**Kick-off: lighting panelboard for wet and dusty sites**

Contractors who fit out car parks, workshops and loading docks need a wall-mounted three-phase lighting panelboard. It is a cabinet that splits one feeder into breaker-protected branch circuits. Our indoor panels don't survive there.

**Supply.** Four-wire, 208Y/120 V, 60 Hz, 225 A, protected and isolated upstream. Fault current is 10 kA rms, 17 kA peak.

**Circuits.** Eighteen spaces on the customers' 1 in (25.4 mm) pitch. We ship nine 20 A and one 30 A single-pole breakers, one 20 A two-pole and one 60 A three-pole, with three spaces closed off. The breakers are part of this job. They must trip even if the handle is held, and all poles of one breaker must trip together. With the supply off, an electrician must be able to change one breaker with hand tools and leave its neighbours in place.

**Wiring.** Feeder wires up to 300 kcmil come from below through a trade size 3 hub, and need 254 mm of bending space beyond their terminals. Branch wires, 14 to 4 AWG, come from above through three trade size 1 hubs.

**Size.** At most 600 mm wide, 1,100 high and 230 deep with the door shut, and 40 kg. It hangs on M12 or 1/2 in bolts.

**Protection.** NEMA 12/3R, IP54. The door opens without a tool, folds back flat and takes a padlock. With it open, a 12 mm finger must reach nothing live. Live parts keep the UL 67 spacings: between phases 19 mm through air and 32 over surfaces, and 12.7 to earthed metal.

**Business.** We plan 3,000 a year, as a mid-priced product. We are a switchgear maker and assemble by hand. A large dedicated tool for a part used once per panel needs a good reason.

## Design

**What the numbers ask for**

Twelve breakers make fifteen poles, so 3,000 panels a year need 45,000 poles but only 3,000 boxes. Small breaker parts can carry tools; large sheets mostly can't.

The hardest electrical case is the fault. At 17 kA peak, two bars 53 mm apart push each other with 2e-7 × 17,000² / 0.053 = 1,090 N/m. The hardest mechanical case is keeping long, thin steel edges down on soft seals.

**Two columns over three flat bars**

Eighteen poles in one column, with the same gutters above and below, add nine pitches, or 229 mm. The height over the feet goes from 987 to 1,216, past the limit. Two columns of nine fit, with the feeder side below, the neutral bar on the left and the earth bar on the right.

The phase bars stand upright behind the breakers. Stacked one behind another with 19 of air between them, they would add 2 × (6 + 19) = 50 to a depth of 206, which is too much. So they lie side by side, 28 apart face to face. Nine copper straps bring phases A, B and C in turn to the centre line, and each strap can feed two opposed poles.

Each bar is tinned copper, 25 × 6: 225 / 150 = 1.5 A/mm², rising to 225 / 84 = 2.7 beside an 11 mm bolt hole. Between supports 262 apart, the fault bends a bar edgewise, across its 25 width, with 1,090 × 0.262² / 8 = 9.4 N m, or 15 MPa, where even soft copper yields at some 50. So the bars need no third support. Whether the lower moulding holds isn't shown: it takes up to 245 N from a bar, and its fences and screws have to be worked out for that.

Neighbouring straps are only 13.4 apart. A moulded polycarbonate barrier therefore covers the bars behind the breakers and sends ribs up between the poles, 15 above the straps' faces. Skirts between the bars lengthen the way over its surface.

**A breaker that comes out alone**

Plug-in jaws would be quicker to change, but their contact force depends on their own spring staying good through years of heat. Each pole is instead screwed to its strap with one M5 and a conical washer. Its outer end sits under a hook on a steel strip. Undo the screws, slide the breaker toward the centre and lift it out.

**Contacts that don't obey a held handle**

A handle tied directly to the contact would close it at the speed of the hand, and could hold it shut on a fault. Here a tension spring pulls the contact arm onto the handle's crank and hangs in a latched steel cradle. When the crank crosses the spring's line, the arm snaps over. When the cradle falls, the line moves past the crank, and the arm opens whatever the hand does.

The 20 and 30 A spring has 0.9 wire, a 6.1 mean diameter and 12 coils, so 2.45 N/mm; stretched by 11 it pulls 27 N. The 60 A spring has 0.95 wire and pulls 34 N.

A bimetal handles overload, and a magnet round it handles short circuits. Both swing an armature off the cradle's nose. The latch lies 21 below the pivot, so a 4° swing moves it 1.47 for a bite of 0.8. In the two- and three-pole breakers a falling cradle turns tied cams that push the other armatures off.

The arc runs into seven steel plates, and its gas leaves at the load end, into the gutter. Cases, cranks and the moulded trip parts are glass-polyester moulding compound, a thermoset that doesn't melt beside a hot bimetal.

**A small door in a screwed cover**

A full-size door would need 2.9 m of edge sealed at every closing, and would open the wiring gutters to every user. A 249 × 643 door needs 1.8 m and shows only the breakers and the plates round them. Opened flat, it reaches 125 past the cover's edge.

The door gasket, 6 thick, is squeezed to 4. The foam presses with about 10 kPa, so the top edge alone pushes with some 26 N. Taken alone, the latch half of a flat 2 mm door held only at mid-height would bend about 8 mm there under its 13 N, four times the squeeze. So one handle turns a cam that shoots a bar up and another down, while a tongue holds the middle. Zinc fins on handle and escutcheon stop the turn, and line up for a padlock when shut.

Nine M6 screws hold the cover on 5 mm foam, and the heads of the rivet nuts stop the squeeze at 3.5. No screw holds the middle of the top edge. The 135 wide strip above the opening, taken alone, would bow about 10 mm under the seal's 127 N; a 20 × 20 × 1.5 angle behind it brings that to about 0.4. A hood throws rain past this joint.

**Nothing live behind the door**

Five steel plates form a dead front. The middle one is folded up round the breakers' noses, and three snap-in fillers close the empty spaces. The door frame's flanges reach back toward the plates and leave at most 9, less than a finger, but for two corner notches only 4 wide.

**How each family is made**

Box, cover, door and frame are cut by laser and folded where needed, with no dedicated tool. The box is 1.5 thick; 2 would add nearly 4 kg and use up most of the 5 kg left under the limit. The breaker plate's raised field is folded up on four sides from one blank, and its corners are welded. Round corners would need a drawing die, and don't earn it on one plate per panel, unless a costing favours the die. The barrier, with its deep ribs, does need a mould of its own, and earns it by keeping the phases apart.

Straps, hook strips, cradles and terminals come from press tools, with bend radii and reliefs to suit. Most moulded walls get 0.6° of draft and rounded roots. Bars are sawn, drilled and tinned. Main lugs are sawn from one aluminium extrusion, with a heel that bears on the bar's end, so one bolt holds each.

Bought parts include screws, rivet nuts, clinch nuts, weld studs, grooved pins, case rivets, hinge pins, conduit plugs and the O-ring.

**Order of assembly**

Weld and coat the box, then set nuts and seals. Build the chassis on the bench: rails, supports, bars, barrier, straps, lugs. Nut it onto the box's studs, then fit neutral and earth.

Each pole's works are put together in a jig and laid into the open base as one. Close the cases, join the poles, rivet, calibrate and seal. Then come breakers, dead front, cover and door.

**Check against the brief**

- **Size:** met. 516 wide over the hood, 987 high over the feet, 206 deep to the hood's lip, against 600, 1,100 and 230.
- **Mass:** about 35 kg by estimate; to be weighed.
- **225 A:** to be tested for temperature rise. The phase bars run at 1.5 to 2.7 A/mm².
- **Spaces and breakers:** met. Eighteen at 25.4, with fifteen poles and three fillers.
- **Breaker change:** met, but the cover and the middle plate of the dead front must come off first.
- **Bending space:** met under the phase lugs, with 263 against 254. The neutral lug has 256, which leaves little to spare: the stand's play on its stud can take 1, so studs and bottom wall must keep within 1 together, or the stand must move up. A guard stands in the first 4 of this space, with a 40 × 34 window for the cable.
- **Wires and hubs:** bores and entries fit the sizes, with 18.5 for a 300 kcmil wire of 16, and at least 6.1 for a 4 AWG wire of 5.9; clamping is to be tested.
- **Wall bolts:** met. The 14.3 holes take either bolt. The left-hand branch hub stands 47 to the side of the upper left one. Half of a hub 52 across, the widest that the entries' pitch takes, and half of a 30 socket need 26 + 15 = 41. Nearer the corner, the hub would stand right in front of the bolt's head.
- **Door:** met. It opens 180° by hand and takes a padlock.
- **Finger:** to be tested. The gap is 9 by the sizes, which leaves 3 for error in folding and fitting. For this the frame's side flanges reach 2 deeper above and below the raised field than beside it. At one depth throughout they would leave 11 there, and 1 mm of error would use up the margin.
- **UL 67 spacings:** to be tested. A load screw on a 4 AWG wire ends an estimated 8.1 below the rim of its well. From the rim it is 6.2 to the breaker plate and 7.1 to the earthed side rail, which makes 14.3 and 15.2 against 12.7. With the rail's inner edge 2 nearer, only 13.2 would be left. From the mouth of a load lug to the tips of the plate's screws it is 15.1. Between phases, air gives 28 from bar to bar, some 25 between line screws, over the barrier's rib, and some 23 between the mouths of load lugs, against 19. The ways over surfaces are still to be measured against 32.
- **Trip with the handle held, and all poles together:** to be tested. The magnetic trip counts on greased latch faces with a friction of 0.15 at most.
- **10 kA:** to be tested. The bimetal survives only if the arc limits the current. How much gets through has to be worked out first; if it's too much, the strip or the arc plates must change.
- **NEMA 12/3R, IP54:** to be tested.
- **Cost:** not costed. Calibrating every pole by hand is the labour I accept for it.

One more point is open: friction may hold a handle in the last few degrees before off, where the reset has its overtravel. The contacts are apart by then, but if trial breakers do it, the crank's lobe or the cradle's lug must be reshaped.

design.py (build123d, millimetres) builds the pieces and their assembly, and ends with product, the parts list, where each made piece names the folder of its shop programs. Its other words: bodies: what moves as one, the first standing still; joins: how the copies of a body hold; joints: a tree, each at 0 in the pose drawn; stops: copies that meet at the end of a range; loops: pins that close a linkage; followers: pushed along until they touch; springs: their two ends; order: each copy with the way it comes from, and how far; show: about six seconds of the product at work; stands: false if it is held, hung or bolted down; mounted: what a wall, door or bench holds; yearly: how many are made in a year; spec: the ratings, loads, sizes and flows of such a product; tools: tool points with their payload; harnesses: wires and cables with their ends, holds and runs, cut to length. Part 1 of 4:

FILE: design.py
"""Three-phase lighting panelboard: 225 A main lugs, 208Y/120 V, 18 spaces, dust- and rainproof enclosure."""
import math

from build123d import *


# Panel sizes: x to the right and y up from the middle of the cover, z out from the wall.
CENTRE_HEIGHT = 491
SHEET, PLATE = 1.5, 2
DRAFT, ROOT_R, FENCE_T, FENCE_R = 0.6, 0.8, 2, 0.4  # of the mouldings; a fence is a rib that locates a bar or plate

# Box, hood and feet
BOX_W, BOX_H, BOX_Y = 508, 914, 2.5
BOX_D = 158
BOX_FLANGE = 25
FOOT_W, FOOT_L, FOOT_T, FOOT_HOLE = 43, 75, 3, 14.3  # hole for a 1/2 in or M12 wall bolt
FOOT_X, FOOT_OUT, FOOT_END = 195, 24, 12.5
FLOOR = FOOT_T + SHEET
BOX_FRONT = FOOT_T + BOX_D
BOX_TOP, BOX_BOTTOM = BOX_Y + BOX_H / 2, BOX_Y - BOX_H / 2
DRAIN_D, DRAIN_X, DRAIN_Z = 8, 215, 25
# Entries for conduit hubs to UL 514B, plugged until these are fitted, as (hole, NPSM thread, plug's head, locknut)
BRANCH_ENTRY, BRANCH_X, BRANCH_PITCH, BRANCH_Z = (34.9, 33.2, 41, 44), -95, 53, 32  # trade size 1; the left-hand hub clears the wall bolt and its socket
FEEDER_ENTRY, FEEDER_Z = (91.3, 88.2, 100, 106), 60  # trade size 3, for four 300 kcmil wires, in line with the main lugs
BRANCH_XS = [BRANCH_X + k * BRANCH_PITCH for k in (-1, 0, 1)]
PLUG_HEAD, PLUG_THREAD, LOCKNUT_T, BRANCH_LEAD, FEEDER_LEAD = 3, 10, 4.5, round(25.4 / 11.5, 2), round(25.4 / 8, 2)
HOOD_BACK = 70
HOOD_FLAT, HOOD_LIP, HOOD_ANGLE, HOOD_SKIRT = 17, 31, 30, 25

# Cover and door frame
COVER_W, COVER_H = 512, 918
# Seals and gaskets are soft closed-cell foam, of about 10 kPa at 30% squeeze.
SEAL_T, SEAL_GAP = 5, 3.5  # the rivet nuts' heads stop the squeeze
STIFFENER_L, STIFFENER_LEG, STIFFENER_Y = 440, 20, 428
COVER_BACK = BOX_FRONT + SEAL_GAP
COVER_FRONT = COVER_BACK + PLATE
OPENING_W, OPENING_H, OPENING_R = 254, 648, 8
SCREW_X, SCREW_PITCH, SCREW_LOW = 243, 272, -443
SCREW_ROWS = [(k - 1.5) * SCREW_PITCH for k in range(4)]
COVER_SCREWS = [(side * SCREW_X, y) for side in (-1, 1) for y in SCREW_ROWS] + [(0, SCREW_LOW)]
RIVET_NUT_HOLE, RIVET_NUT_HEAD, RIVET_NUT_NECK, RIVET_NUT_BORE, RIVET_NUT_L = 9, 13, 7.5, 19, 20.5
SEALING_WASHER_T = 1.5
COVER_SCREW_L, RIVET_NUT_STROKE, RIVET_NUT_FOLD = 20, 3, (12, 1.7)  # setting draws the nut's closed end up by the stroke, and the screw's tip stays 3 off it
LEDGE, JOGGLE, JOGGLE_ANGLE, FRAME_W = 13, 4, 20, 40
CLEAR_W, CLEAR_H = OPENING_W - 2 * LEDGE, OPENING_H - 2 * LEDGE
FRAME_SIDE_DEPTH, FRAME_END_DEPTH = 28, 30  # the sides have the first only beside the breaker plate's raised field
BAR_SLOT, BAR_SLOT_DEPTH, BAR_SLOT_BACK = 48, 11.5, 3.3
TONGUE_SLOT = 80, 6
GASKET_T = 6
STOP_D, STOP_X, STOP_Y = 10, 119, 56
STOP_H, STOP_HUG, STOP_MOUTH = 5, 0.4, 6
NAME_PLATE, NAME_PLATE_Y = (75, 25, 1.5), 342
REST_L, REST_UP, REST_IN, REST_GAP = 50, 22, 14, 0.4

# Door, hinges and three-point latch; latch heights are from the door's inner face
DOOR_W, DOOR_H, DOOR_R = 249, 643, 7
HINGE_X, HINGE_Y, HINGE_L, HINGE_PIN = 128.5, 195.5, 51, 4
HINGE_LEAF, HINGE_PLAY, HINGE_KNURL, KNUCKLE_GAP = 22, 0.1, 4.3, 0.4
KNUCKLE_R = HINGE_PIN / 2 + HINGE_PLAY + PLATE
HINGE_Z = COVER_FRONT + KNUCKLE_R
DOOR_X = 2 * HINGE_X
DOOR_OUT = HINGE_Z + KNUCKLE_R
DOOR_IN = DOOR_OUT + PLATE
LATCH_X, LATCH_TURN, LATCH_POSE = 79.5, 90, 77
CAM_D, CAM_SMALL_D, CAM_THROW, CAM_PIN = 45, 42, 16, 4
BAR_W, BAR_NECK, BAR_T, BAR_L, BAR_Z = 19, 16, 3, 305.5, 4.2
BAR_RAMP, BAR_RAMP_ANGLE = 19, 6.5
BAR_BEVEL_Z, BAR_BEVEL = 4.1, 22  # the lead-in under its tip
BAR_PAD, BAR_PAD_Y = (16, 16, 4), 277
CAM_Z = BAR_Z + BAR_T + 0.2
TONGUE_W, TONGUE_T, TONGUE_L, TONGUE_TAIL, TONGUE_LIP, TONGUE_KNEE, TONGUE_SLOPE, TONGUE_R = 16, 2.5, 45, 22.5, 5.5, 16, 12, 4
TONGUE_Z = CAM_Z + PLATE
GUIDE_Y, GUIDE_L, GUIDE_WIRE, GUIDE_SPAN, GUIDE_PLAY = 281, 62, 4.5, 26.5, 0.3
SHAFT_D, SHAFT_SQUARE, BARREL_D, BARREL_FLATS, BARREL_END = 11, 8, 18, 16, 3.2
SHAFT_ROOT, SHAFT_END, SHAFT_KNURL, SHAFT_TAP, SHAFT_DRILL, SQUARE_R = -31, TONGUE_Z + TONGUE_T - 0.2, 14, 12, 15, 1
ROSE_D, ROSE_TOP, NECK_D, GRIP_L, GRIP_W, GRIP_UNDER, GRIP_TOP = 36, -8, 17, 80, 14, -24, -34
FIN_T, FIN_R, PADLOCK_D, PADLOCK_R, PADLOCK_Z = 5, 32, 7.5, 23, -16
POCKET_W, POCKET_H, POCKET_X, POCKET_Y, POCKET_T, TAPE_W, TAPE_T = 112, 185, -24, 57.5, 0.3, 5, 0.5

# Chassis and bus
PITCH, ROWS, BUS_Y = 25.4, 9, 48  # 1 in bolt-on breakers
CHASSIS_Y = BUS_Y - 2 * PITCH
RAIL_L, RAIL_IN, RAIL_WEB, RAIL_OUT, RAIL_TOP = 560, 88, 126, 152, 22
STUD_X, STUD_Y, STUD_L, STUD_HOLE, COLLAR_D, COLLAR_T = 139, 215, 25, 8, 14, 1.5
COLLAR_FACE = FLOOR + COLLAR_T
FIX_X, CLINCH_HOLE = 106, 8.7
SUPPORT_Y, SUPPORT_L, SUPPORT_W, TOWER_L, SUPPORT_WALL = 131, 246, 34, 34, 3
TOWER_BOSS, TOWER_HOLE, SEAT_BOSS, SEAT_PILOT, CREEP_RIB, SEAT_FENCE_L = 14, 7.6, 10, 4.2, 3.5, 39.5
BUS_X, BUS_W, BUS_T, BUS_Z = 53, 25, 6, 36
BUS_XS, BUS_FACE = (-BUS_X, 0, BUS_X), BUS_Z + BUS_T
BUS_TOP, LUG_Y = 138, -200  # from the middle row
BAR_END, BAR_HOLE, BAR_PITCH = 12.5, 11, 30  # end of a 25 bar to DIN 43673, which also takes a two-hole crimp lug
BUS_BOTTOM, BAR_HOLES = LUG_Y - BAR_END, [(0, LUG_Y), (0, LUG_Y + BAR_PITCH)]
STRAP_W, STRAP_T, STRAP_R, STRAP_FACE, STRAP_FOOT, STRAP_PAD, STRAP_RISER, LINE_SCREW_X = 12, 5, 4, 63, 9, 13, 19, 7
BARRIER_W, BARRIER_L, BARRIER_T = 148, 276, 2.5
RIB_W, RIB_T, RIB_TOP, RIB_CHAMFER = 82, 2.4, 78, 6
LANE_IN, LANE_OUT, LANE_TOP, LANE_DIP, LANE_HOLE = 44.5, 72, 56, 3, 12  # the hollow lanes over the outer bars
SKIRT_T, SKIRT_XS, SKIRT_RETURN, STAY_T = 1.8, (BUS_X / 2, 71), 16, 2
END_BARRIER_Y, END_BARRIER_H, END_BARRIER_CHAMFER = 12, 50, 15
SNAP_SLOT, SNAP_W, SNAP_ROOT, SNAP_TIP, SNAP_BARB = 5, 3, 14, 7, 0.7
LUG_W, LUG_H, LUG_BARREL, LUG_TANG, LUG_BORE, LUG_BORE_Z, LUG_SCREW = 25, 41, 25, 6, 18.5, 15.5, 16  # to 300 kcmil
LUG_TOE, LUG_GAP, LUG_HEEL, MAIN_LUG_HOLE, NEUTRAL_LUG_HOLE = 12, 13, (5, 3), 10.5, 8.4  # holes for M10 and M8
CONE_M5, CONE_M8, CONE_M10 = (5.3, 11, 1.2), (8.4, 18, 2), (10.5, 23, 2.5)  # DIN 6796 washers, pressed flat
WASHER_M10, CLEAR_M5, CLEAR_M6 = (10.5, 20, 2), 5.5, 6.6  # ISO 7089, ISO 273
HOOK_IN, HOOK_X, HOOK_TIP, HOOK_H, HOOK_W, HOOK_END = 96, 116.6, 113, 4.1, 12, 12
POST_Y, POST_W = 10 * PITCH, 25

# Neutral and earth
WAYS, WAY_PITCH, WAY_D, WAY_DEPTH, TERMINAL_W, EARTH_H = 28, 11, 6.5, 10, 12, 15
WIRE_SCREW_D, WIRE_SCREW_L, LOAD_SCREW_L, DOG_POINT = 6, 12, 10, (4, 1.5, 0.3)  # the half dog point of ASME B18.6.2
NEUTRAL_H = 25  # it keeps 180 mm2 at each way, for the full 225 A
TERMINAL_L = WAYS * WAY_PITCH + 4
WAY_YS = [(k - (WAYS - 1) / 2) * WAY_PITCH for k in range(WAYS)]
NEUTRAL_FIXINGS, EARTH_FIXINGS = (WAY_YS[-4], WAY_YS[-2]), (WAY_YS[-4],)  # these ways take the fixing screws, at both ends
NEUTRAL_X, NEUTRAL_Y, NEUTRAL_SPAN = -187, -20, 125
NEUTRAL_PLATE, NEUTRAL_BAR_X, NEUTRAL_SCREW_Y = (45, 52, 8), -13, 17
NEUTRAL_LUG_AT = 8, BAR_END - NEUTRAL_PLATE[1] / 2
NEUTRAL_TAPS = [(NEUTRAL_BAR_X, NEUTRAL_SPAN - y) for y in NEUTRAL_FIXINGS] + [(0, NEUTRAL_SCREW_Y)]
STAND_W, STAND_H, STAND_END, SHIELD_H, SHIELD_WINDOW, STAND_STUD, STAND_FOOT = 52, 52, 57, 100, (40, 34), 42, 4.5
STAND_INNER, STAND_TOE = NEUTRAL_PLATE[1] / 2 + 3, STAND_STUD + 12
STAND_FOOT_W, BRACE_X, BRACE_T, BRACE_H, TIP_SLOT = 34, 13, 2.4, 8, (34, 10)
EARTH_X, EARTH_Y, EARTH_TAB, EARTH_STUD = 193, 25, (40, 22, 8), 19
EARTH_TAB_X = EARTH_STUD / 2 + 1

# Dead front
DEAD_W, DEAD_FACE, FIELD_H = 262, 125.5, 9.5
DEAD_BACK, FIELD_FACE = DEAD_FACE - SHEET, DEAD_FACE + FIELD_H
FIELD_W, FIELD_L, FIELD_SLOPE, FIELD_BEND = 237.5, 262.5, 35, 1.5  # the breaker plate's raised field, at the foot of its slopes
BREAKER_PLATE_L, UPPER_BLANK_L, LOWER_BLANK_L, END_PLATE_L, END_LIP = 11 * PITCH, 4 * PITCH, 8 * PITCH, 2 * PITCH, 13
UPPER_BLANK_Y = BUS_Y + (BREAKER_PLATE_L + UPPER_BLANK_L) / 2
LOWER_BLANK_Y = BUS_Y - (BREAKER_PLATE_L + LOWER_BLANK_L) / 2
END_PLATE_Y = (BREAKER_PLATE_L + UPPER_BLANK_L + LOWER_BLANK_L) / 2
SEAM = 0.6
WINDOW_X, WINDOW_W, WINDOW_L = 54.5, 59, 229
PLATE_SCREW_X, PLATE_HOLE, BREAKER_PLATE_SCREW = 125.5, 5.5, 4 * PITCH
PLATE_SCREW_YS = [y + side * reach for side in (-1, 1) for y, reach in (
    (BUS_Y, BREAKER_PLATE_SCREW), (UPPER_BLANK_Y, (UPPER_BLANK_L - PITCH) / 2), (LOWER_BLANK_Y, (LOWER_BLANK_L - PITCH) / 2), (CHASSIS_Y, END_PLATE_Y + PITCH / 2))]
SIDE_RAIL_L, SIDE_RAIL_IN, SIDE_RAIL_OUT, SIDE_RAIL_H = 25 * PITCH, 119, 152, 20  # its inner edge keeps clear of the load screws
PERFORATION_X, PERFORATION_D, PERFORATIONS = 139, 7.5, 43
PLATE_THREAD, THREAD_COLLAR = 5, 1.5
SIDE_RAIL_Z = DEAD_BACK - SHEET
SCREEN_Y, SCREEN_DEPTH, SCREEN_EDGE = 117, 50, 150  # from the middle row
SCREEN_W, SCREEN_LAP = 226, 22
NUMBER_STRIP = 27, 228, 0.3
FILLER_L, FILLER_W, FILLER_PANEL, FILLER_NOTCH = 62, 25.1, (54, 20, 1.5), 7.5
FILLER_LEG, FILLER_LEG_T, FILLER_LEG_L, FILLER_BARB = 5.5, 1.1, 9, 0.7
FILLER_EDGE, FILLER_CATCH = WINDOW_W / 2 - 0.1, -SHEET - 0.35  # with room for the plate's paint

# A breaker pole: x from its line end, y from its back, z across it from its middle
POLE_X, POLE_Z = 14, 66
POLE_L, POLE_H, SHOULDER, LOAD_END, LOAD_STEP = 101.6, 71.5, 67, 57, 90
NOSE = 11.4, 69.6
POLE_SIDE, PARTING = 12.6, 8.6
CAVITY_FLOOR, CASE_WALL, CASE_BACK, ANVIL_T = -PARTING, 2.5, 3, 4
SLOT_PLAY, END_PLAY, SIDE_PLAY, HUB_PLAY = 0.15, 0.05, 0.2, 0.4
HOOK_RECESS, RIB_RELIEF = (3, 3.7, 6.6), (30.5, 12.5, 1.3)
REBATE_L, REBATE_Y, REBATE_DEPTH = 7.5, 16, 1.3  # at the load end; those of two poles make a creepage groove between their lugs
BOSS_R, CASE_RIVET, RIVET_SINK, SLEEVE_R, SLEEVE_L = 4.5, 3, 2, 2.9, 2
RIVET_WALL, RIVET_FLANGE, RIVET_ROLL, RIVET_ALLOWANCE = 0.5, 4.5, 4.2, 1.8  # DIN 7340
LINE_RIVET, LOAD_RIVET = (6, 61), (92, 4.8)
DUCT_Y, DUCT_WALL, DUCT_END, DUCT_SLOPE, VENT = 7, 2, 83.5, 60, (10.5, 15.5)
TERMINAL_T, TERMINAL_R, CONDUCTOR_W, LINE_RISER, LINE_TOP, LINE_HOLE, RUNNER_END, LOAD_Y = 2, 1.6, 10, 3, 24.6, 5.8, 9, 31
LOAD_LUG_X, LOAD_LUG, LOAD_LUG_FLOOR, LOAD_WINDOW, WIRE_SEAT, SCREW_WELL = 94.5, (10, 18.5, 14), 4, (6.2, 8.3), (4.2, 1), 6.8
LIGHTING, POWER = 31, 48  # the handle's pivot in the two frames: 20 A lighting poles, and the larger breakers
HANDLE_WELL, LOCK_NOTCH = (24, 1.5), (4, 1, 3)
# Its mechanism: x from the handle's pivot
HANDLE_AT, HANDLE_SWING, HANDLE_TRIPPED, LEVER_L, LEVER_T, HANDLE_W, HUB_R = (0, 62), 44, 31, 19, 6, 8, 8.5
TRUNNION_D, TRUNNION_PLAY, HANDLE_BOSS_R, HANDLE_PLAY, CHEEK_R, CHEEK_Z, HUB_UNDER = 6.8, 0.25, 5, 0.3, 6.8, 6, 1
HANDLE_FACE = HANDLE_W / 2 + HANDLE_PLAY
CRANK, CRANK_ON, CRANK_R, CRANK_STUD, LOBE_AT, LOBE_R = 14, -3.5, 2.6, 2.5, (-3.5, -15.5), 2  # the lobe resets the cradle
ROLLER_BORE, ROLLER_D, ROLLER_L = 2.7, 3.5, 2.3
TIE, TIE_R, TIE_L, TIE_PLAY = 3, 0.5, 11, 0.08
ARM_T, ARM_R, ARM_LEAN, ARM_WEB, ARM_TONGUE = 1.5, 1.2, 20, (-24, -18), (7, -31.3)  # the contact arm, from its fork
PRONG_FRONT, PRONG_BACK, PRONG_L, FORK_L, ANCHOR_L = 3.2, 3.8, 28.3, 2.5, 25
BEAK_ANGLE, BEAK_L, BEAK_TIP, BEAK_ROOT, KICKER_REACH = 216, 12.5, 2, 8, 5.3
PRONG_Z, ARM_SIDE = CHEEK_Z + SLOT_PLAY, CHEEK_Z + SLOT_PLAY + ARM_T
ARM_STOP, BACKSTOP, STOP_R = (7.3, 31.5), (21.1, 22.5), 2.2
ANCHOR_D, ANCHOR_GRIP, ANCHOR_HEAD, ANCHOR_NECK = 2.5, 0.05, (4, 0.7), (2, 1.2)
CONTACT_ON_ARM, CONTACT, CROWN_R = (-16, -28), (5, 1.5, 4), 12
MAIN_SPRING_D, MAIN_COILS, MAIN_STRETCH = 7, 12, 11  # it is stretched so far when the pole is on
CRADLE_AT, CRADLE_T, CRADLE_PIVOT, CRADLE_EYE, CRADLE_FALL, CRADLE_LIFT = (-18.5, 36.5), 2, 3, 4.2, 24, 2.5
HOOK_AT, HOOK_HOLE, HOOK_REACH, PIN_D, PIN_L, STRIKER_L, STRIKER_AT = (-5.2, 56), 2.2, 4.2, 2, 16, 10, (18, 47.7)
RESET_LEAN, RESET_LUG, CRADLE_R = 10, (14.7, 19.7), 1  # the lug by which the handle lifts the cradle
CRADLE_BACK = (23.2, 33), (21.6, 39), (21.7, 49.5), (6, 57.2), (-5, 59.5), (-13.4, 57.5)  # its outline, latched
CRADLE_BELLY = (-9.9, 47), (-9.9, 52), (2, 53.8), (14.6, 47.1), (19.2, 34.5)
LATCH_Y, LATCH_BITE, NOSE_T, SHOULDER_ARC, CRADLE_FOOT, LATCH_STOCK = 29.5, 0.8, 1, 4.5, 2.2, 0.05  # the stock is ground off both latch faces
TRIP_AT, TRIP_SWING, TRIP_W, TRIP_HUB_R, TRIP_PIVOT, TRIP_BOSS_R = (24.5, 50.5), 4, 9, 3, 3, 3.3
TRIP_WALL, TRIP_CHEEK, TAIL_SEAT, TAIL_L, TAIL_ROOT, HORN_H = 1.4, 1.7, -3.9, 13.4, ((-2.5, 1), (-1, 2)), 4.9  # the trip lever, from its pivot
TAPPET_L, TAPPET_LIP, TAPPET_NOSE, TAPPET_NOSE_R, OVERTRAVEL = 13.2, 1.2, 0.3, 1.5, 16  # the tappet gives way by so many degrees
OVER_Y, OVER_SPRING, OVER_SPRING_L, OVER_SPRING_FREE, OVER_COILS = 9.2, (5, 0.5), 6.6, 9.8, 4  # the overtravel spring
TRIP_SPRING_AT, TRIP_SPRING, TRIP_SPRING_L, TRIP_SPRING_FREE, TRIP_COILS, SEAT_WALL = (17.9, 61), (3, 0.2), 4.4, 8, 6, 1.9
ARMATURE_L, ARMATURE_T, ARMATURE_TOP, ARMATURE_NECK, LATCH_WINDOW = 29.5, 1.5, -4, (3, 4, 1.8), (8, 5)
ARMATURE_FACE = TRIP_AT[0] - ARMATURE_T / 2
MAGNET_W, YOKE_BACK, YOKE_Y, YOKE_L, YOKE_T, YOKE_R, YOKE_EAR = 16.4, 36.4, 23.3, 23, 3, 1.5, (6.9, 1.5)
BIMETAL_AT, BIMETAL, JOGGLE_Y, RISER_X, CLAMP_Y, CLAMP_WELL = (30.5, 10), (2, 53.8, 9), 16.5, 37.4, 22, 6.2
BIMETAL_BACK, RISER_BACK = BIMETAL_AT[0] + BIMETAL[0], RISER_X + TERMINAL_T
SETTING_Y, SETTING_SCREW, CLAMP_SCREW, KEY_PORT, PORT_SEAL, PORT_SINK = 60.5, (3, 6), (3, 5), 2.6, (5, 0.75), 1
TRIP_CAM_AT, CAM_SWING, FINGER_AT, FINGER_R, FINGER_Z, FINGER_T, VANE_L = (11.3, 22), 12, (20.8, 32), 2.5, -3.1, 3, 10.5
CAM_SPRING_Y, CAM_SEAT_DEPTH, CAM_SEAT_H = 28.5, 2, 3
BRAID_L, BRAID_ON_ARM, BRAID_DIP, BRAID_Y, BRAID_BOW, BRAID_AMPS = 42, 5, 45, 56, ((10, 42.5), (20, 55.5)), 30
ARC_X, ARC_PITCH, ARC_PLATES, ARC_PLATE, ARC_NOTCH, RACK_FACE, RACK_RIM = -16.4, 2.5, 7, (10.5, 17, 1), (10, 5, 2), 5.5, 1.5
ARC_XS = [ARC_X + k * ARC_PITCH for k in range(ARC_PLATES)]
TOP_RIVET, MIDDLE_RIVET, ARC_WALL_X = (13.5, 61), (8, 11.5), 10
# Breakers as (frame, amps, spaces, the space with the handle); odd spaces are on the left
BREAKERS = [(LIGHTING, 20, (n,), n) for n in (1, 2, 3, 4, 5, 6, 7, 8, 10)] + [(POWER, 30, (12,), 12), (POWER, 20, (15, 13), 13), (POWER, 60, (14, 16, 18), 16)]
FILLED = 9, 11, 17
RATINGS = 20, 30, 60  # their bimetals are DIN 1715 TB20110, TB1577A and TB1435, of 1.10, 0.78 and 0.35 ohm mm2/m
SETTING_GAP = {20: 0.4, 30: 0.3, 60: 0.4}  # from the cold calibration screw to the tappet, for a trip at 1.2 x the rating
LIGHT, HEAVY = "20-30 A", "60 A"  # the two grades of main spring and yoke
MAIN_WIRE, YOKE_SLANT = {LIGHT: 0.9, HEAVY: 0.95}, {LIGHT: 3.6, HEAVY: 2}

WALL = Location(Plane((0, 0, CENTRE_HEIGHT), x_dir=(1, 0, 0), z_dir=(0, -1, 0)))
UP = (Align.CENTER, Align.CENTER, Align.MIN)
DOWN = (Align.CENTER, Align.CENTER, Align.MAX)
FLIP = Rot(180, 0, 0)
SIDES = (1, -1)


def at(x, y, z, turn=0):
    """A place in the panel."""
    return WALL * Pos(x, y, z) * Rot(0, 0, turn)


def both(y, z):
    """The right-hand place and, turned half round, the left-hand one."""
    return [at(0, y, z, turn) for turn in (0, 180)]


def copies(piece, places):
    return [place * piece for place in places]


def row_y(space):
    return BUS_Y + ((ROWS - 1) / 2 - (space - 1) // 2) * PITCH


def turned(point, angle, origin=(0, 0)):
    """The point turned by the angle, then counted from the origin."""
    c, s = math.cos(math.radians(angle)), math.sin(math.radians(angle))
    return origin[0] + c * point[0] - s * point[1], origin[1] + s * point[0] + c * point[1]


def heading(a, b):
    return math.degrees(math.atan2(b[1] - a[1], b[0] - a[0]))


def counted(point, origin):
    """The point as seen from the origin."""
    return point[0] - origin[0], point[1] - origin[1]


def run(rise, angle):
    return rise / math.tan(math.radians(angle))


def lean(depth, draft=DRAFT):
    """What a drafted face loses over that depth."""
    return depth * math.tan(math.radians(draft))


# The toggle. The main spring pulls the contact arm's fork onto the handle's crank, and hangs in the latched cradle. The arm snaps over
# whenever the crank crosses the spring's line: when the handle is moved, or when the cradle falls. The poles are drawn off, with the cradle lifted.
CRANK_OFF = CRANK_ON - HANDLE_SWING
FORK_ON, FORK_OFF = turned((0, -CRANK), CRANK_ON, HANDLE_AT), turned((0, -CRANK), CRANK_OFF, HANDLE_AT)
PRONG_OFF = 90 + heading(FORK_OFF, ARM_STOP) - math.degrees(math.asin((PRONG_BACK + STOP_R) / math.dist(FORK_OFF, ARM_STOP)))
ARM_OFF = PRONG_OFF + ARM_LEAN
FORK_SWING = round(ARM_OFF + HANDLE_SWING, 1)
ANCHOR_ON, ANCHOR_OFF = turned((0, -ANCHOR_L), -ARM_LEAN, FORK_ON), turned((0, -ANCHOR_L), PRONG_OFF, FORK_OFF)
HOOK_OFF, STRIKER_OFF = [turned(counted(point, CRADLE_AT), CRADLE_LIFT, CRADLE_AT) for point in (HOOK_AT, STRIKER_AT)]
KICKER_OFF = turned((KICKER_REACH, -PIN_D / 2), PRONG_OFF + BEAK_ANGLE, FORK_OFF)
RESET_FACE = turned(counted(turned(LOBE_AT, CRANK_OFF, HANDLE_AT), CRADLE_AT), RESET_LEAN - CRADLE_LIFT)[0] - LOBE_R
CONTACT_AT = turned(CONTACT_ON_ARM, 0, FORK_ON)
RUNNER_X = CONTACT_AT[0] - CONTACT[1]
SILL = ARMATURE_FACE, LATCH_Y
HEEL_FALLEN = turned(counted(SILL, CRADLE_AT), -SHOULDER_ARC - CRADLE_FALL, CRADLE_AT)
TRIP_SPRING_Z = (TRIP_W + TRIP_SPRING[0]) / 2 + END_PLAY
OVER_SPRING_AT = turned((TAIL_SEAT, OVER_Y), 0, TRIP_AT)
VANE_HALF = TRIP_CAM_AT[0] - ARM_STOP[0] - STOP_R
CAM_SPRING_AT, CAM_SPRING_Z = (TRIP_CAM_AT[0] + VANE_HALF + TRIP_SPRING_L, CAM_SPRING_Y), CAVITY_FLOOR + TRIP_SPRING[0] / 2 + END_PLAY


# Sketches and features that many pieces share

def folded(points, t, r=None):
    """The section of a folded sheet: points are the corners of one face, the metal lies to their left, r is the inner radius."""
    r = t if r is None else r
    ways = [heading(a, b) for a, b in zip(points, points[1:])]
    bends = [0] + [(b - a + 180) % 360 - 180 for a, b in zip(ways, ways[1:])] + [0]
    other = [turned((0, t / math.cos(math.radians(bend / 2))), way + bend / 2, p) for p, way, bend in zip(points, ways[:1] + ways, bends)]
    with BuildSketch() as section:
        Polygon(*points, *other[::-1], align=None)
        for p, q, bend in list(zip(points, other, bends))[1:-1]:
            for spot, radius in ((p, r + t * (bend > 0)), (q, r + t * (bend < 0))):
                fillet(section.vertices().sort_by_distance((*spot, 0))[0], radius)
    return section.sketch


def outline(*points):
    with BuildSketch() as shape:
        Polygon(*points, align=None)
    return shape.sketch


def patch(x0, x1, y0, y1, r=0):
    with BuildSketch() as shape:
        with Locations(((x0 + x1) / 2, (y0 + y1) / 2)):
            RectangleRounded(x1 - x0, y1 - y0, r) if r else Rectangle(x1 - x0, y1 - y0)
    return shape.sketch


def pad(x, y, width, length, r=0):
    return patch(x - width / 2, x + width / 2, y - length / 2, y + length / 2, r)


def disc(x, y, r):
    with BuildSketch() as shape:
        with Locations((x, y)):
            Circle(r)
    return shape.sketch


def belt(*wheels):
    """The outline that lies taut round circles, given anticlockwise as (centre, radius)."""
    pairs = list(zip(wheels, wheels[1:] + wheels[:1]))
    ways = [heading(a, b) - math.degrees(math.acos((ra - rb) / math.dist(a, b))) for (a, ra), (b, rb) in pairs]
    with BuildSketch() as shape:
        with BuildLine():
            for ((a, ra), (b, rb)), way, onward in zip(pairs, ways, ways[1:] + ways):
                Line(turned((ra, 0), way, a), turned((rb, 0), way, b))
                CenterArc(b, rb, way, (onward - way) % 360)
        make_face()
    return shape.sketch


def drafted(sketch, z0, z1, mode=Mode.ADD, draft=DRAFT):
    """A moulded feature: the sketch lies at z0 and narrows toward z1."""
    face = Pos(0, 0, z0) * sketch.face()
    if face.normal_at().Z * (z1 - z0) < 0:
        face = Face(face.wrapped.Complemented())
    extrude(face, amount=abs(z1 - z0), taper=draft, mode=mode)


def cored(sketch, z0, z1, draft=DRAFT):
    drafted(sketch, z0, z1, Mode.SUBTRACT, draft)


def hollow(sketch, mouth, floor, r=ROOT_R):
    """The room of a moulded pocket: the sketch is its mouth, and all its inside corners are rounded."""
    with BuildPart() as room:
        drafted(sketch, mouth, floor)
        bottom, sides, _ = room.edges().group_by(Axis.Z, reverse=floor > mouth, tol_digits=2)
        fillet(bottom if sketch.edges().filter_by(GeomType.CIRCLE) else bottom + sides, r)
    return room.part


def roots(piece, z):
    """The edges where walls, ribs and bosses stand on the piece's faces at z."""
    floors = piece.faces().filter_by(Plane.XY).filter_by_position(Axis.Z, z - 0.01, z + 0.01)
    return [edge for floor in floors for wall in piece.faces() if (wall.center() - floor.center()).dot(floor.normal_at()) > 0.01 for edge in set(floor.edges()) & set(wall.edges())]


def fences(x, y, z, width, length, height):
    """Two ribs with rounded roots, on either side of a bar of that width."""
    with BuildPart(mode=Mode.PRIVATE) as fence:
        Box(3 * FENCE_T, 2 * length, 1, align=DOWN)
        drafted(pad(0, 0, FENCE_T, length), 0, height)
        fillet(roots(fence, 0), FENCE_R)
        split(bisect_by=Plane.XY)
    with Locations(*[(x + side * ((width + FENCE_T) / 2 + FENCE_R), y, z) for side in SIDES]):
        add(fence.part)


def holes(points, d, z=0, depth=400):
    with Locations(*[(x, y, z) for x, y in points]):
        Cylinder(d / 2, depth, mode=Mode.SUBTRACT)


def make_flat(width, length, t):
    with BuildPart() as flat:
        Box(width, length, t, align=UP)
    return flat.part


def make_ring(bore, d, t):
    with BuildPart() as ring:
        Cylinder(d / 2, t, align=UP)
        holes([(0, 0)], bore)
    return ring.part


# Box

BOX_SECTION = [(BOX_FLANGE - BOX_W / 2, BOX_D), (-BOX_W / 2, BOX_D), (-BOX_W / 2, 0), (BOX_W / 2, 0), (BOX_W / 2, BOX_D), (BOX_W / 2 - BOX_FLANGE, BOX_D)]


def make_box():
    """Back, sides and front flanges in one fold."""
    with BuildPart() as box:
        extrude(Plane.XZ * folded(BOX_SECTION, SHEET), amount=BOX_H / 2, both=True)
        holes([(x, y - BOX_Y) for x, y in COVER_SCREWS if x], RIVET_NUT_HOLE, BOX_D, 10)
    return box.part


END_WALL_SECTION = [(BOX_FLANGE, BOX_D), (0, BOX_D), (0, SHEET)]


def make_end_wall(bottom):
    """Its outer face is y = 0; it is seam welded inside the box's end."""
    with BuildPart() as wall:
        with BuildSketch(Plane.XZ):
            add(patch(SHEET - BOX_W / 2, BOX_W / 2 - SHEET, SHEET, BOX_D - SHEET, SHEET))
            with Locations((0, BOX_D)):  # bend reliefs, closed by the weld
                Rectangle(BOX_W - 2 * (BOX_FLANGE - SHEET), 6 * SHEET, mode=Mode.SUBTRACT)
        extrude(amount=-SHEET)
        extrude(Plane.YZ * folded(END_WALL_SECTION, SHEET), amount=BOX_W / 2 - BOX_FLANGE, both=True)
        if bottom:
            holes([(0, SCREW_LOW - BOX_BOTTOM)], RIVET_NUT_HOLE, BOX_D, 10)
        openings = [(DRAIN_X, DRAIN_Z, DRAIN_D), (0, FEEDER_Z, FEEDER_ENTRY[0])] if bottom else [(-x, BRANCH_Z, BRANCH_ENTRY[0]) for x in BRANCH_XS]
        for x, z, d in openings:
            extrude(Plane.XZ * disc(x, z, d / 2), amount=5, both=True, mode=Mode.SUBTRACT)
    return wall.part


def make_top_wall():
    return make_end_wall(False)


def make_bottom_wall():
    return make_end_wall(True)


HOOD_SECTION = [turned((0, HOOD_LIP), HOOD_ANGLE, (0, HOOD_FLAT)), (0, HOOD_FLAT), (0, -HOOD_BACK)]
HOOD_SKIRTS = [(-BOX_W / 2 - PLATE, -HOOD_SKIRT), (-BOX_W / 2 - PLATE, 0), (BOX_W / 2 + PLATE, 0), (BOX_W / 2 + PLATE, -HOOD_SKIRT)]


def make_hood():
    """The origin is the middle of the box's upper front edge."""
    with BuildPart() as hood:
        extrude(Plane.YZ * folded(HOOD_SECTION, PLATE), amount=COVER_W / 2, both=True)
        with Locations(*[(side * (BOX_W / 2 + 4), 0, 0) for side in SIDES]):
            Box(10, 10, HOOD_BACK, align=DOWN, mode=Mode.SUBTRACT)
        extrude(Plane.XY.offset(-HOOD_BACK) * folded(HOOD_SKIRTS, PLATE), amount=HOOD_BACK - PLATE)
    return hood.part


def make_foot():
    with BuildPart() as foot:
        extrude(patch(-FOOT_W / 2, FOOT_W / 2, -FOOT_END, FOOT_L - FOOT_END, 1.5), amount=FOOT_T)
        holes([(0, 0)], FOOT_HOLE)
    return foot.part


def make_side_seal():
    """It ends under the top seal, so that no water stands on the butt joint."""
    with BuildPart() as seal:
        extrude(patch(-BOX_FLANGE / 2, BOX_FLANGE / 2, -BOX_H / 2, BOX_H / 2 - BOX_FLANGE), amount=SEAL_T)
        holes([(SCREW_X - (BOX_W - BOX_FLANGE) / 2, y - BOX_Y) for y in SCREW_ROWS], RIVET_NUT_HEAD + 1)
    return seal.part


def make_top_seal():
    return make_flat(BOX_W, BOX_FLANGE, SEAL_T)


def make_bottom_seal():
    with BuildPart() as seal:
        Box(BOX_W - 2 * BOX_FLANGE, BOX_FLANGE, SEAL_T, align=UP)
        holes([(0, SCREW_LOW - BOX_BOTTOM - BOX_FLANGE / 2)], RIVET_NUT_HEAD + 1)
    return seal.part


# Cover

def make_cover():
    with BuildPart() as cover:
        with BuildSketch():
            RectangleRounded(COVER_W, COVER_H, 1)
            RectangleRounded(OPENING_W, OPENING_H, OPENING_R, mode=Mode.SUBTRACT)
        extrude(amount=PLATE)
        holes(COVER_SCREWS, 7.5)
    return cover.part


FRAME_KNEE, JOGGLE_RUN = LEDGE + 1, run(JOGGLE, JOGGLE_ANGLE)


def frame_section(depth):
    return [(FRAME_W, 0), (FRAME_KNEE + JOGGLE_RUN, 0), (FRAME_KNEE, -JOGGLE), (0, -JOGGLE), (0, -depth)]


def frame_strip(length, depth):
    """A mitred strip of the door frame, along x; y runs outward from the clear opening, z = 0 is the cover's back."""
    half, bend = length / 2, 2 * SHEET
    edge = [(half - 0.2, 0), (half - 0.2, bend), (half + bend, bend), (half + FRAME_W, FRAME_W)]
    extrude(Plane.YZ * folded(frame_section(depth), SHEET), amount=half + FRAME_W, both=True)
    extrude(outline(*edge, *[(-x, y) for x, y in edge[::-1]]), amount=-depth, mode=Mode.INTERSECT)
    toe, slope = half + FRAME_KNEE, math.hypot(JOGGLE, JOGGLE_RUN)
    for side in SIDES:  # on the joggle too, the mitre is square to the sheet
        wedge = outline((side * toe, 0), (side * (toe + JOGGLE_RUN), slope), (side * (half + FRAME_W), slope), (side * (half + FRAME_W), 0))
        extrude(Pos(0, FRAME_KNEE, -JOGGLE) * Rot(JOGGLE_ANGLE, 0, 0) * wedge, amount=bend, both=True, mode=Mode.SUBTRACT)


def make_frame_top():
    with BuildPart() as strip:
        frame_strip(CLEAR_W, FRAME_END_DEPTH)
        with Locations((-LATCH_X, 0, 0)):
            Box(BAR_SLOT, 2 * BAR_SLOT_BACK, BAR_SLOT_DEPTH, align=DOWN, mode=Mode.SUBTRACT)  # takes the latch bar
        with Locations((-CLEAR_W / 2, 0, -FRAME_END_DEPTH)):
            Box(8, 8, 16, mode=Mode.SUBTRACT)  # corner notch
    return strip.part


def make_frame_bottom():
    with BuildPart() as strip:
        add(make_frame_top())
        mirror(about=Plane.YZ, mode=Mode.REPLACE)
    return strip.part


def frame_side(field_x):
    """A long strip, whose flange stands back where it passes the breaker plate's raised field."""
    frame_strip(CLEAR_H, FRAME_END_DEPTH)
    with Locations((field_x, 0, -FRAME_END_DEPTH)):
        Box(FIELD_L - 2, 8, 2 * (FRAME_END_DEPTH - FRAME_SIDE_DEPTH), mode=Mode.SUBTRACT)


def make_frame_hinge_side():
    with BuildPart() as strip:
        frame_side(-BUS_Y)
    return strip.part


def make_frame_latch_side():
    nearest = math.sqrt((CLEAR_W / 2 - LATCH_X) ** 2 - (TONGUE_W / 2) ** 2)  # the tongue draws hardest here, just before it is home
    with BuildPart() as strip:
        frame_side(BUS_Y)
        with Locations((0, 0, -TONGUE_Z - lean(nearest - TONGUE_KNEE, TONGUE_SLOPE))):
            Box(TONGUE_SLOT[0], 8, TONGUE_SLOT[1], align=DOWN, mode=Mode.SUBTRACT)  # takes the tongue
    return strip.part


REST_SECTION = [(REST_UP, 0), (0, 0), (0, -REST_IN)]


def make_cover_rest():
    """It sits on the box's lower flange and carries the cover while the screws go in."""
    with BuildPart() as rest:
        extrude(Plane.YZ * folded(REST_SECTION, SHEET), amount=REST_L / 2, both=True)
    return rest.part


STIFFENER_SECTION = [(0, -STIFFENER_LEG), (0, 0), (-STIFFENER_LEG, 0)]


def make_cover_stiffener():
    """No screw holds the middle of the cover's upper edge: this angle keeps it down on the seal."""
    with BuildPart() as stiffener:
        extrude(Plane.YZ * folded(STIFFENER_SECTION, SHEET), amount=STIFFENER_L / 2, both=True)
    return stiffener.part


def make_latch_gasket():
    """The origin is the middle of its inner edge."""
    with BuildPart() as gasket:
        with BuildSketch() as plan:
            Rectangle(LEDGE, OPENING_H, align=(Align.MIN, Align.CENTER))
            fillet(plan.vertices().group_by(Axis.X)[-1], OPENING_R)
        extrude(amount=GASKET_T)
    return gasket.part


def make_hinge_gasket():
    """It hugs the soft door stop, which the door squeezes too, so that the seal keeps its width there."""
    with BuildPart() as gasket:
        add(make_latch_gasket())
        with BuildSketch(Pos(0, STOP_Y)):
            Rectangle(STOP_D, STOP_MOUTH)
            with Locations((STOP_X - CLEAR_W / 2, 0)):
                Circle((STOP_D - STOP_HUG) / 2)
        extrude(amount=GASKET_T, mode=Mode.SUBTRACT)
    return gasket.part


def make_end_gasket():
    return make_flat(CLEAR_W, LEDGE, GASKET_T)


def make_name_plate():
    return make_flat(*NAME_PLATE)


# Door and latch

def make_door():
    with BuildPart() as door:
        with BuildSketch():
            RectangleRounded(DOOR_W, DOOR_H, DOOR_R)
        extrude(amount=PLATE)
        with BuildSketch():  # the flats keep the escutcheon from turning
            with Locations((LATCH_X, 0)):
                Circle(BARREL_D / 2 + 0.15)
                Rectangle(BARREL_FLATS + 0.3, 2 * BARREL_D, mode=Mode.INTERSECT)
        extrude(amount=PLATE, mode=Mode.SUBTRACT)
    return door.part


def make_hinge_leaf():
    """Two knuckles curled three quarters round the y axis; the leaf runs along +x beneath them."""
    r, knuckle = KNUCKLE_R, (HINGE_L + KNUCKLE_GAP) / 4
    with BuildPart() as leaf:
        with BuildSketch(Plane.XZ):
            Circle(r)
            Circle(r - PLATE, mode=Mode.SUBTRACT)
            Rectangle(r, r, align=(Align.MIN, Align.MAX), mode=Mode.SUBTRACT)
            with Locations((0, -r)):
                Rectangle(HINGE_LEAF, PLATE, align=(Align.MIN, Align.MIN))
        extrude(amount=HINGE_L / 2, both=True)
        with Locations((0, knuckle / 2, 0), (0, -1.5 * knuckle, 0)):
            Box(2 * r + 1, knuckle + KNUCKLE_GAP, 3 * r, mode=Mode.SUBTRACT)
    return leaf.part


SHAFT_BORE, O_RING_SEAT, SEAL_SEAT = SHAFT_D + 0.1, (13.5, 2), (31.5, 1.2)


def padlock_eye():
    extrude(Plane.YZ * disc(-PADLOCK_R, PADLOCK_Z, PADLOCK_D / 2), amount=10, both=True, mode=Mode.SUBTRACT)


def escutcheon_casting():
    face, seat = -PLATE, -PLATE - SEAL_SEAT[1]
    stop = FIN_T / 2 - lean(face - GRIP_UNDER, 1)
    with BuildPart() as rose:
        drafted(disc(0, 0, ROSE_D / 2), face, face - 4, draft=10)
        drafted(disc(0, 0, 11), face - 4, ROSE_TOP, draft=10)
        fillet(rose.edges().filter_by(GeomType.CIRCLE).group_by(Axis.Z)[1], 0.5)
        drafted(patch(-stop - FIN_T, -stop, -FIN_R, -11, 1), face, GRIP_UNDER + 0.7, draft=1)
        drafted(patch(11, 16, stop, stop + FIN_T, 1), face, PADLOCK_Z, draft=1)
        cored(disc(0, 0, SEAL_SEAT[0] / 2), face, seat, 3)
        with BuildSketch(Plane.XY.offset(seat)):  # M18 x 1.5
            Circle(BARREL_D / 2)
            Rectangle(BARREL_FLATS, BARREL_D, mode=Mode.INTERSECT)
        extrude(amount=BARREL_END - seat)
        fillet(rose.edges().filter_by_position(Axis.Z, seat - 0.01, seat + 0.01), 0.4)
        cored(disc(0, 0, SHAFT_BORE / 2 - 0.25), BARREL_END, ROSE_TOP, 2)
        cored(disc(0, 0, O_RING_SEAT[0] / 2), ROSE_TOP, ROSE_TOP + O_RING_SEAT[1], 1)
    return rose.part


def make_escutcheon():
    """The handle's bearing, with its two stops; the tall one has the padlock's eye"""
    with BuildPart() as rose:
        add(escutcheon_casting())
        holes([(0, 0)], SHAFT_BORE)
        padlock_eye()
    return rose.part


def handle_casting():
    with BuildPart() as handle:
        drafted(pad(0, 0, GRIP_W, GRIP_L, 6), GRIP_UNDER, GRIP_TOP, draft=3)
        fillet(handle.edges().group_by(Axis.Z)[0], 3)
        drafted(disc(0, 0, NECK_D / 2), GRIP_UNDER, GRIP_TOP + 1, draft=3)
        for near, far in ((NECK_D / 2 + 0.5, GRIP_L / 2 - 2.5), (2.5 - GRIP_L / 2, -NECK_D / 2 - 0.5)):
            cored(patch(2.5 - GRIP_W / 2, GRIP_W / 2 - 2.5, near, far, 3.5), GRIP_UNDER, SHAFT_ROOT, 3)
        fillet(handle.edges().filter_by_position(Axis.Z, SHAFT_ROOT - 0.01, SHAFT_ROOT + 0.01), 0.8)
        drafted(pad(0, -FIN_R / 2, FIN_T + 2 * lean(GRIP_UNDER - SHAFT_ROOT, 1), FIN_R, 1), SHAFT_ROOT, ROSE_TOP - 0.5, draft=1)
        drafted(disc(0, 0, NECK_D / 2), GRIP_UNDER, ROSE_TOP, draft=1)
        add(make_handle_shaft(), mode=Mode.SUBTRACT)
    return handle.part


def make_door_handle():
    """A T-handle, cast onto its shaft; the fin under its grip meets the stops and takes the padlock"""
    with BuildPart() as handle:
        add(handle_casting())
        padlock_eye()
    return handle.part

def make_handle_shaft():
    """Knurled where the handle is cast round it; its square turns cam and tongue"""
    with BuildPart() as shaft:
        with Locations((0, 0, SHAFT_ROOT)):
            Cylinder(SHAFT_D / 2, CAM_Z - SHAFT_ROOT, align=UP)
        chamfer(shaft.edges().group_by(Axis.Z)[0], 0.5)
        extrude(Plane.XY.offset(CAM_Z) * pad(0, 0, SHAFT_SQUARE, SHAFT_SQUARE, SQUARE_R), amount=SHAFT_END - CAM_Z)
        holes([(0, 0)], 6, SHAFT_END, 2 * SHAFT_TAP)  # M6
        holes([(0, 0)], 5, SHAFT_END, 2 * SHAFT_DRILL)
    return shaft.part


HANDLE_SEAL, CAM_SPACER = (19, 28, 1.5), (SHAFT_D + 0.2, 15, CAM_Z - BARREL_END - 0.1)


def make_handle_seal():
    return make_ring(*HANDLE_SEAL)


def make_cam_spacer():
    return make_ring(*CAM_SPACER)


def square_hole():
    extrude(pad(0, 0, SHAFT_SQUARE + 0.15, SHAFT_SQUARE + 0.15, SQUARE_R), amount=5, both=True, mode=Mode.SUBTRACT)


def make_latch_cam():
    with BuildPart() as cam:
        with BuildSketch():
            Circle(CAM_D / 2)
            with Locations((5, 0)):
                Rectangle(CAM_D, CAM_D, align=(Align.MIN, Align.CENTER), mode=Mode.SUBTRACT)
            Circle(CAM_SMALL_D / 2)
            Rectangle(CAM_SMALL_D - 4, CAM_D + 2, mode=Mode.INTERSECT)
        extrude(amount=PLATE)
        square_hole()
        holes([(0, side * CAM_THROW) for side in SIDES], CAM_PIN)
    return cam.part


TONGUE_SECTION = [(-TONGUE_TAIL, TONGUE_LIP), (run(TONGUE_LIP, 50) - TONGUE_TAIL, 0), (TONGUE_KNEE, 0), (TONGUE_L, lean(TONGUE_L - TONGUE_KNEE, TONGUE_SLOPE))]


def make_latch_tongue():
    """Its sloping blade enters the frame while the door still stands on the slack gasket, and draws it in."""
    with BuildPart() as tongue:
        extrude(Plane.XZ * folded(TONGUE_SECTION, TONGUE_T, TONGUE_R), amount=TONGUE_W / 2, both=True)
        fillet(tongue.faces().sort_by(Axis.X)[-1].edges().sort_by(SortBy.LENGTH)[:2], 3)
        square_hole()
    return tongue.part


BAR_SECTION = [(-BAR_NECK / 2, 0), (BAR_L - BAR_RAMP, 0), turned((BAR_RAMP, 0), BAR_RAMP_ANGLE, (BAR_L - BAR_RAMP, 0))]


def make_latch_bar(bevelled=True):
    """Its ramped tip slides behind the frame and draws the door onto the gasket."""
    with BuildPart() as bar:
        extrude(Plane.XZ * folded(BAR_SECTION, BAR_T), amount=BAR_W / 2, both=True)
        with BuildSketch():
            Circle(BAR_NECK / 2)
            Rectangle(BAR_L, BAR_NECK, align=(Align.MIN, Align.CENTER))
            with Locations((12, 0)):
                Rectangle(BAR_L, 2 * BAR_W, align=(Align.MIN, Align.CENTER))
        extrude(amount=4 * BAR_T, mode=Mode.INTERSECT)
        if bevelled:
            split(bisect_by=Plane((BAR_L, 0, BAR_BEVEL_Z), z_dir=(-lean(1, BAR_BEVEL), 0, 1)))
        holes([(0, 0)], CAM_PIN + 0.3)
    return bar.part


def make_bar_guide():
    """A weld-on footman loop."""
    top, leg = BAR_Z + BAR_T + GUIDE_PLAY + GUIDE_WIRE / 2, GUIDE_SPAN / 2
    with BuildSketch() as paddle:  # each end of the wire is flattened for its spot weld
        add(outline((leg - 3, -3.5), (GUIDE_L / 2, -6.5), (GUIDE_L / 2, 6.5), (leg - 3, 3.5)))
        fillet(paddle.vertices().group_by(Axis.X)[-1], 5)
        fillet(paddle.vertices().group_by(Axis.X)[0], 2.5)
    with BuildPart() as guide:
        with BuildLine(Plane.XZ):
            FilletPolyline((-leg, 1), (-leg, top), (leg, top), (leg, 1), radius=GUIDE_WIRE / 2 + 1)
        with BuildSketch(Plane.XY.offset(1)):
            with Locations((-leg, 0)):
                Circle(GUIDE_WIRE / 2)
        sweep()
        with BuildSketch():
            with PolarLocations(0, 2):
                add(paddle.sketch)
        extrude(amount=PLATE)
    return guide.part


def make_bar_pad():
    """It lies under the bar in its guide, and keeps the bar's tip at the height of the frame's slot."""
    with BuildPart() as block:
        extrude(pad(0, 0, *BAR_PAD[:2], BAR_PAD[2] / 2), amount=BAR_PAD[2])
    return block.part


def make_pocket():
    return make_flat(POCKET_W, POCKET_H, POCKET_T)


def make_pocket_tape():
    """It holds the directory pocket on three sides."""
    with BuildPart() as tape:
        with BuildSketch():
            Rectangle(POCKET_W, POCKET_H)
            with Locations((0, TAPE_W)):
                Rectangle(POCKET_W - 2 * TAPE_W, POCKET_H, mode=Mode.SUBTRACT)
        extrude(amount=TAPE_T)
    return tape.part


# Chassis and bus

RAIL_H = RAIL_TOP - COLLAR_FACE
RAIL_SECTION = [(RAIL_IN - FIX_X, RAIL_H - PLATE), (RAIL_WEB - FIX_X, RAIL_H - PLATE), (RAIL_WEB - FIX_X, 0), (RAIL_OUT - FIX_X, 0)]
SUPPORT_YS = [BUS_Y + side * SUPPORT_Y for side in SIDES]
POST_YS = [CHASSIS_Y + side * POST_Y for side in SIDES]


def make_base_rail():
    """One rail serves both sides, so it has each hole twice."""
    with BuildPart() as rail:
        extrude(Plane.XZ * folded(RAIL_SECTION, PLATE), amount=RAIL_L / 2, both=True)
        holes([(0, side * (y - CHASSIS_Y)) for side in SIDES for y in (*SUPPORT_YS, POST_YS[0])], CLINCH_HOLE)
        holes([(STUD_X - FIX_X, side * STUD_Y) for side in SIDES], STUD_HOLE)
    return rail.part


POST_H = SIDE_RAIL_Z - RAIL_TOP
POST_SECTION = [(-11, 0), (RAIL_WEB - FIX_X, 0), (RAIL_WEB - FIX_X, POST_H - PLATE), (PERFORATION_X + 10 - FIX_X, POST_H - PLATE)]


def make_post():
    with BuildPart() as post:
        extrude(Plane.XZ * folded(POST_SECTION, PLATE), amount=POST_W / 2, both=True)
        holes([(0, 0)], CLEAR_M6)
        holes([(PERFORATION_X - FIX_X, 0)], CLINCH_HOLE)
    return post.part


SEAT_H, TOWER_H = BUS_Z - RAIL_TOP, POLE_Z - SHEET - RAIL_TOP
FENCE_XS = [x + side * ((BUS_W + FENCE_T) / 2 + FENCE_R) for x in BUS_XS for side in SIDES]


def make_bus_support():
    """A beam, open at the back, with three seats for the bars and a tower at each end for the hook strips.
    The seats' fences run on down its sides as ribs, which makes every way from bar to bar longer than the 31.8 of UL 67."""
    wall, span = SUPPORT_WALL, 2 * FIX_X - TOWER_L
    with BuildPart() as support:
        drafted(pad(0, 0, SUPPORT_L, SUPPORT_W, 4), 0, TOWER_H)
        with BuildSketch(Plane.XZ) as valley:
            with Locations((0, SEAT_H)):
                Trapezoid(span + 1, TOWER_H, 90 + DRAFT, align=(Align.CENTER, Align.MIN))
            fillet(valley.vertices().group_by(Axis.Y)[0], wall)
        extrude(amount=SUPPORT_W, both=True, mode=Mode.SUBTRACT)
        for x in FENCE_XS:
            drafted(pad(x, 0, CREEP_RIB, SUPPORT_W + 2 * CREEP_RIB), 0, SEAT_H)
        for x in BUS_XS:
            fences(x, 0, SEAT_H, BUS_W, SEAT_FENCE_L, BUS_T - 0.2)
        cored(pad(0, 0, span, SUPPORT_W - 2 * wall, 1.5), 0, SEAT_H - wall)
        for side in SIDES:
            cored(pad(side * FIX_X, 0, TOWER_L - 2 * wall, SUPPORT_W - 2 * wall, 1.5), 0, TOWER_H - wall)
            drafted(disc(side * FIX_X, 0, TOWER_BOSS / 2), TOWER_H - wall, 0)
        for x in BUS_XS:
            drafted(disc(x, 0, SEAT_BOSS / 2), SEAT_H - wall, 0)
        fillet(roots(support, SEAT_H - wall) + roots(support, TOWER_H - wall), ROOT_R)
        for side in SIDES:
            cored(disc(side * FIX_X, 0, TOWER_HOLE / 2), 0, TOWER_H)
            cored(pad(side * BUS_X / 2, END_BARRIER_Y, SNAP_SLOT, SHEET + 0.3), SEAT_H, SEAT_H - wall)  # for the end barrier's snaps
        for x in BUS_XS:
            cored(disc(x, 0, SEAT_PILOT / 2), SEAT_H, 2.5)
    return support.part


HOOK_SECTION = [(HOOK_IN + SHEET - FIX_X, -10), (HOOK_IN + SHEET - FIX_X, -SHEET), (HOOK_X + SHEET - FIX_X, -SHEET), (HOOK_X + SHEET - FIX_X, HOOK_H + SHEET), (HOOK_TIP - FIX_X, HOOK_H + SHEET)]
HOOK_R = 1.2


def make_hook_strip():
    """The breakers' outer ends rest on it, each under its hook."""
    with BuildPart() as strip:
        extrude(patch(HOOK_IN + 3.5 - FIX_X, HOOK_X - 2 - FIX_X, -SUPPORT_Y - HOOK_END, SUPPORT_Y + HOOK_END), amount=-SHEET)
        extrude(Plane.XZ * folded([*HOOK_SECTION[:2], (0, -SHEET)], SHEET, HOOK_R), amount=SUPPORT_Y - SUPPORT_W / 2 - 2, both=True)
        for row in range(ROWS):
            extrude(Plane.XZ.offset((row - ROWS // 2) * PITCH) * folded([(0, -SHEET), *HOOK_SECTION[2:]], SHEET, HOOK_R), amount=HOOK_W / 2, both=True)
        holes([(0, side * SUPPORT_Y) for side in SIDES], CLEAR_M6)
    return strip.part


def phase_rows(phase):
    return [row_y(2 * row + 1) for row in range(phase, ROWS, 3)]


def bus_holes(phase):
    """The plain and the tapped M5 holes of a bar; the middle bar's straps are screwed from behind."""
    supports, straps = [(0, side * SUPPORT_Y) for side in SIDES], [(0, y - BUS_Y) for y in phase_rows(phase)]
    return (supports + straps, []) if phase == 1 else (supports, straps)
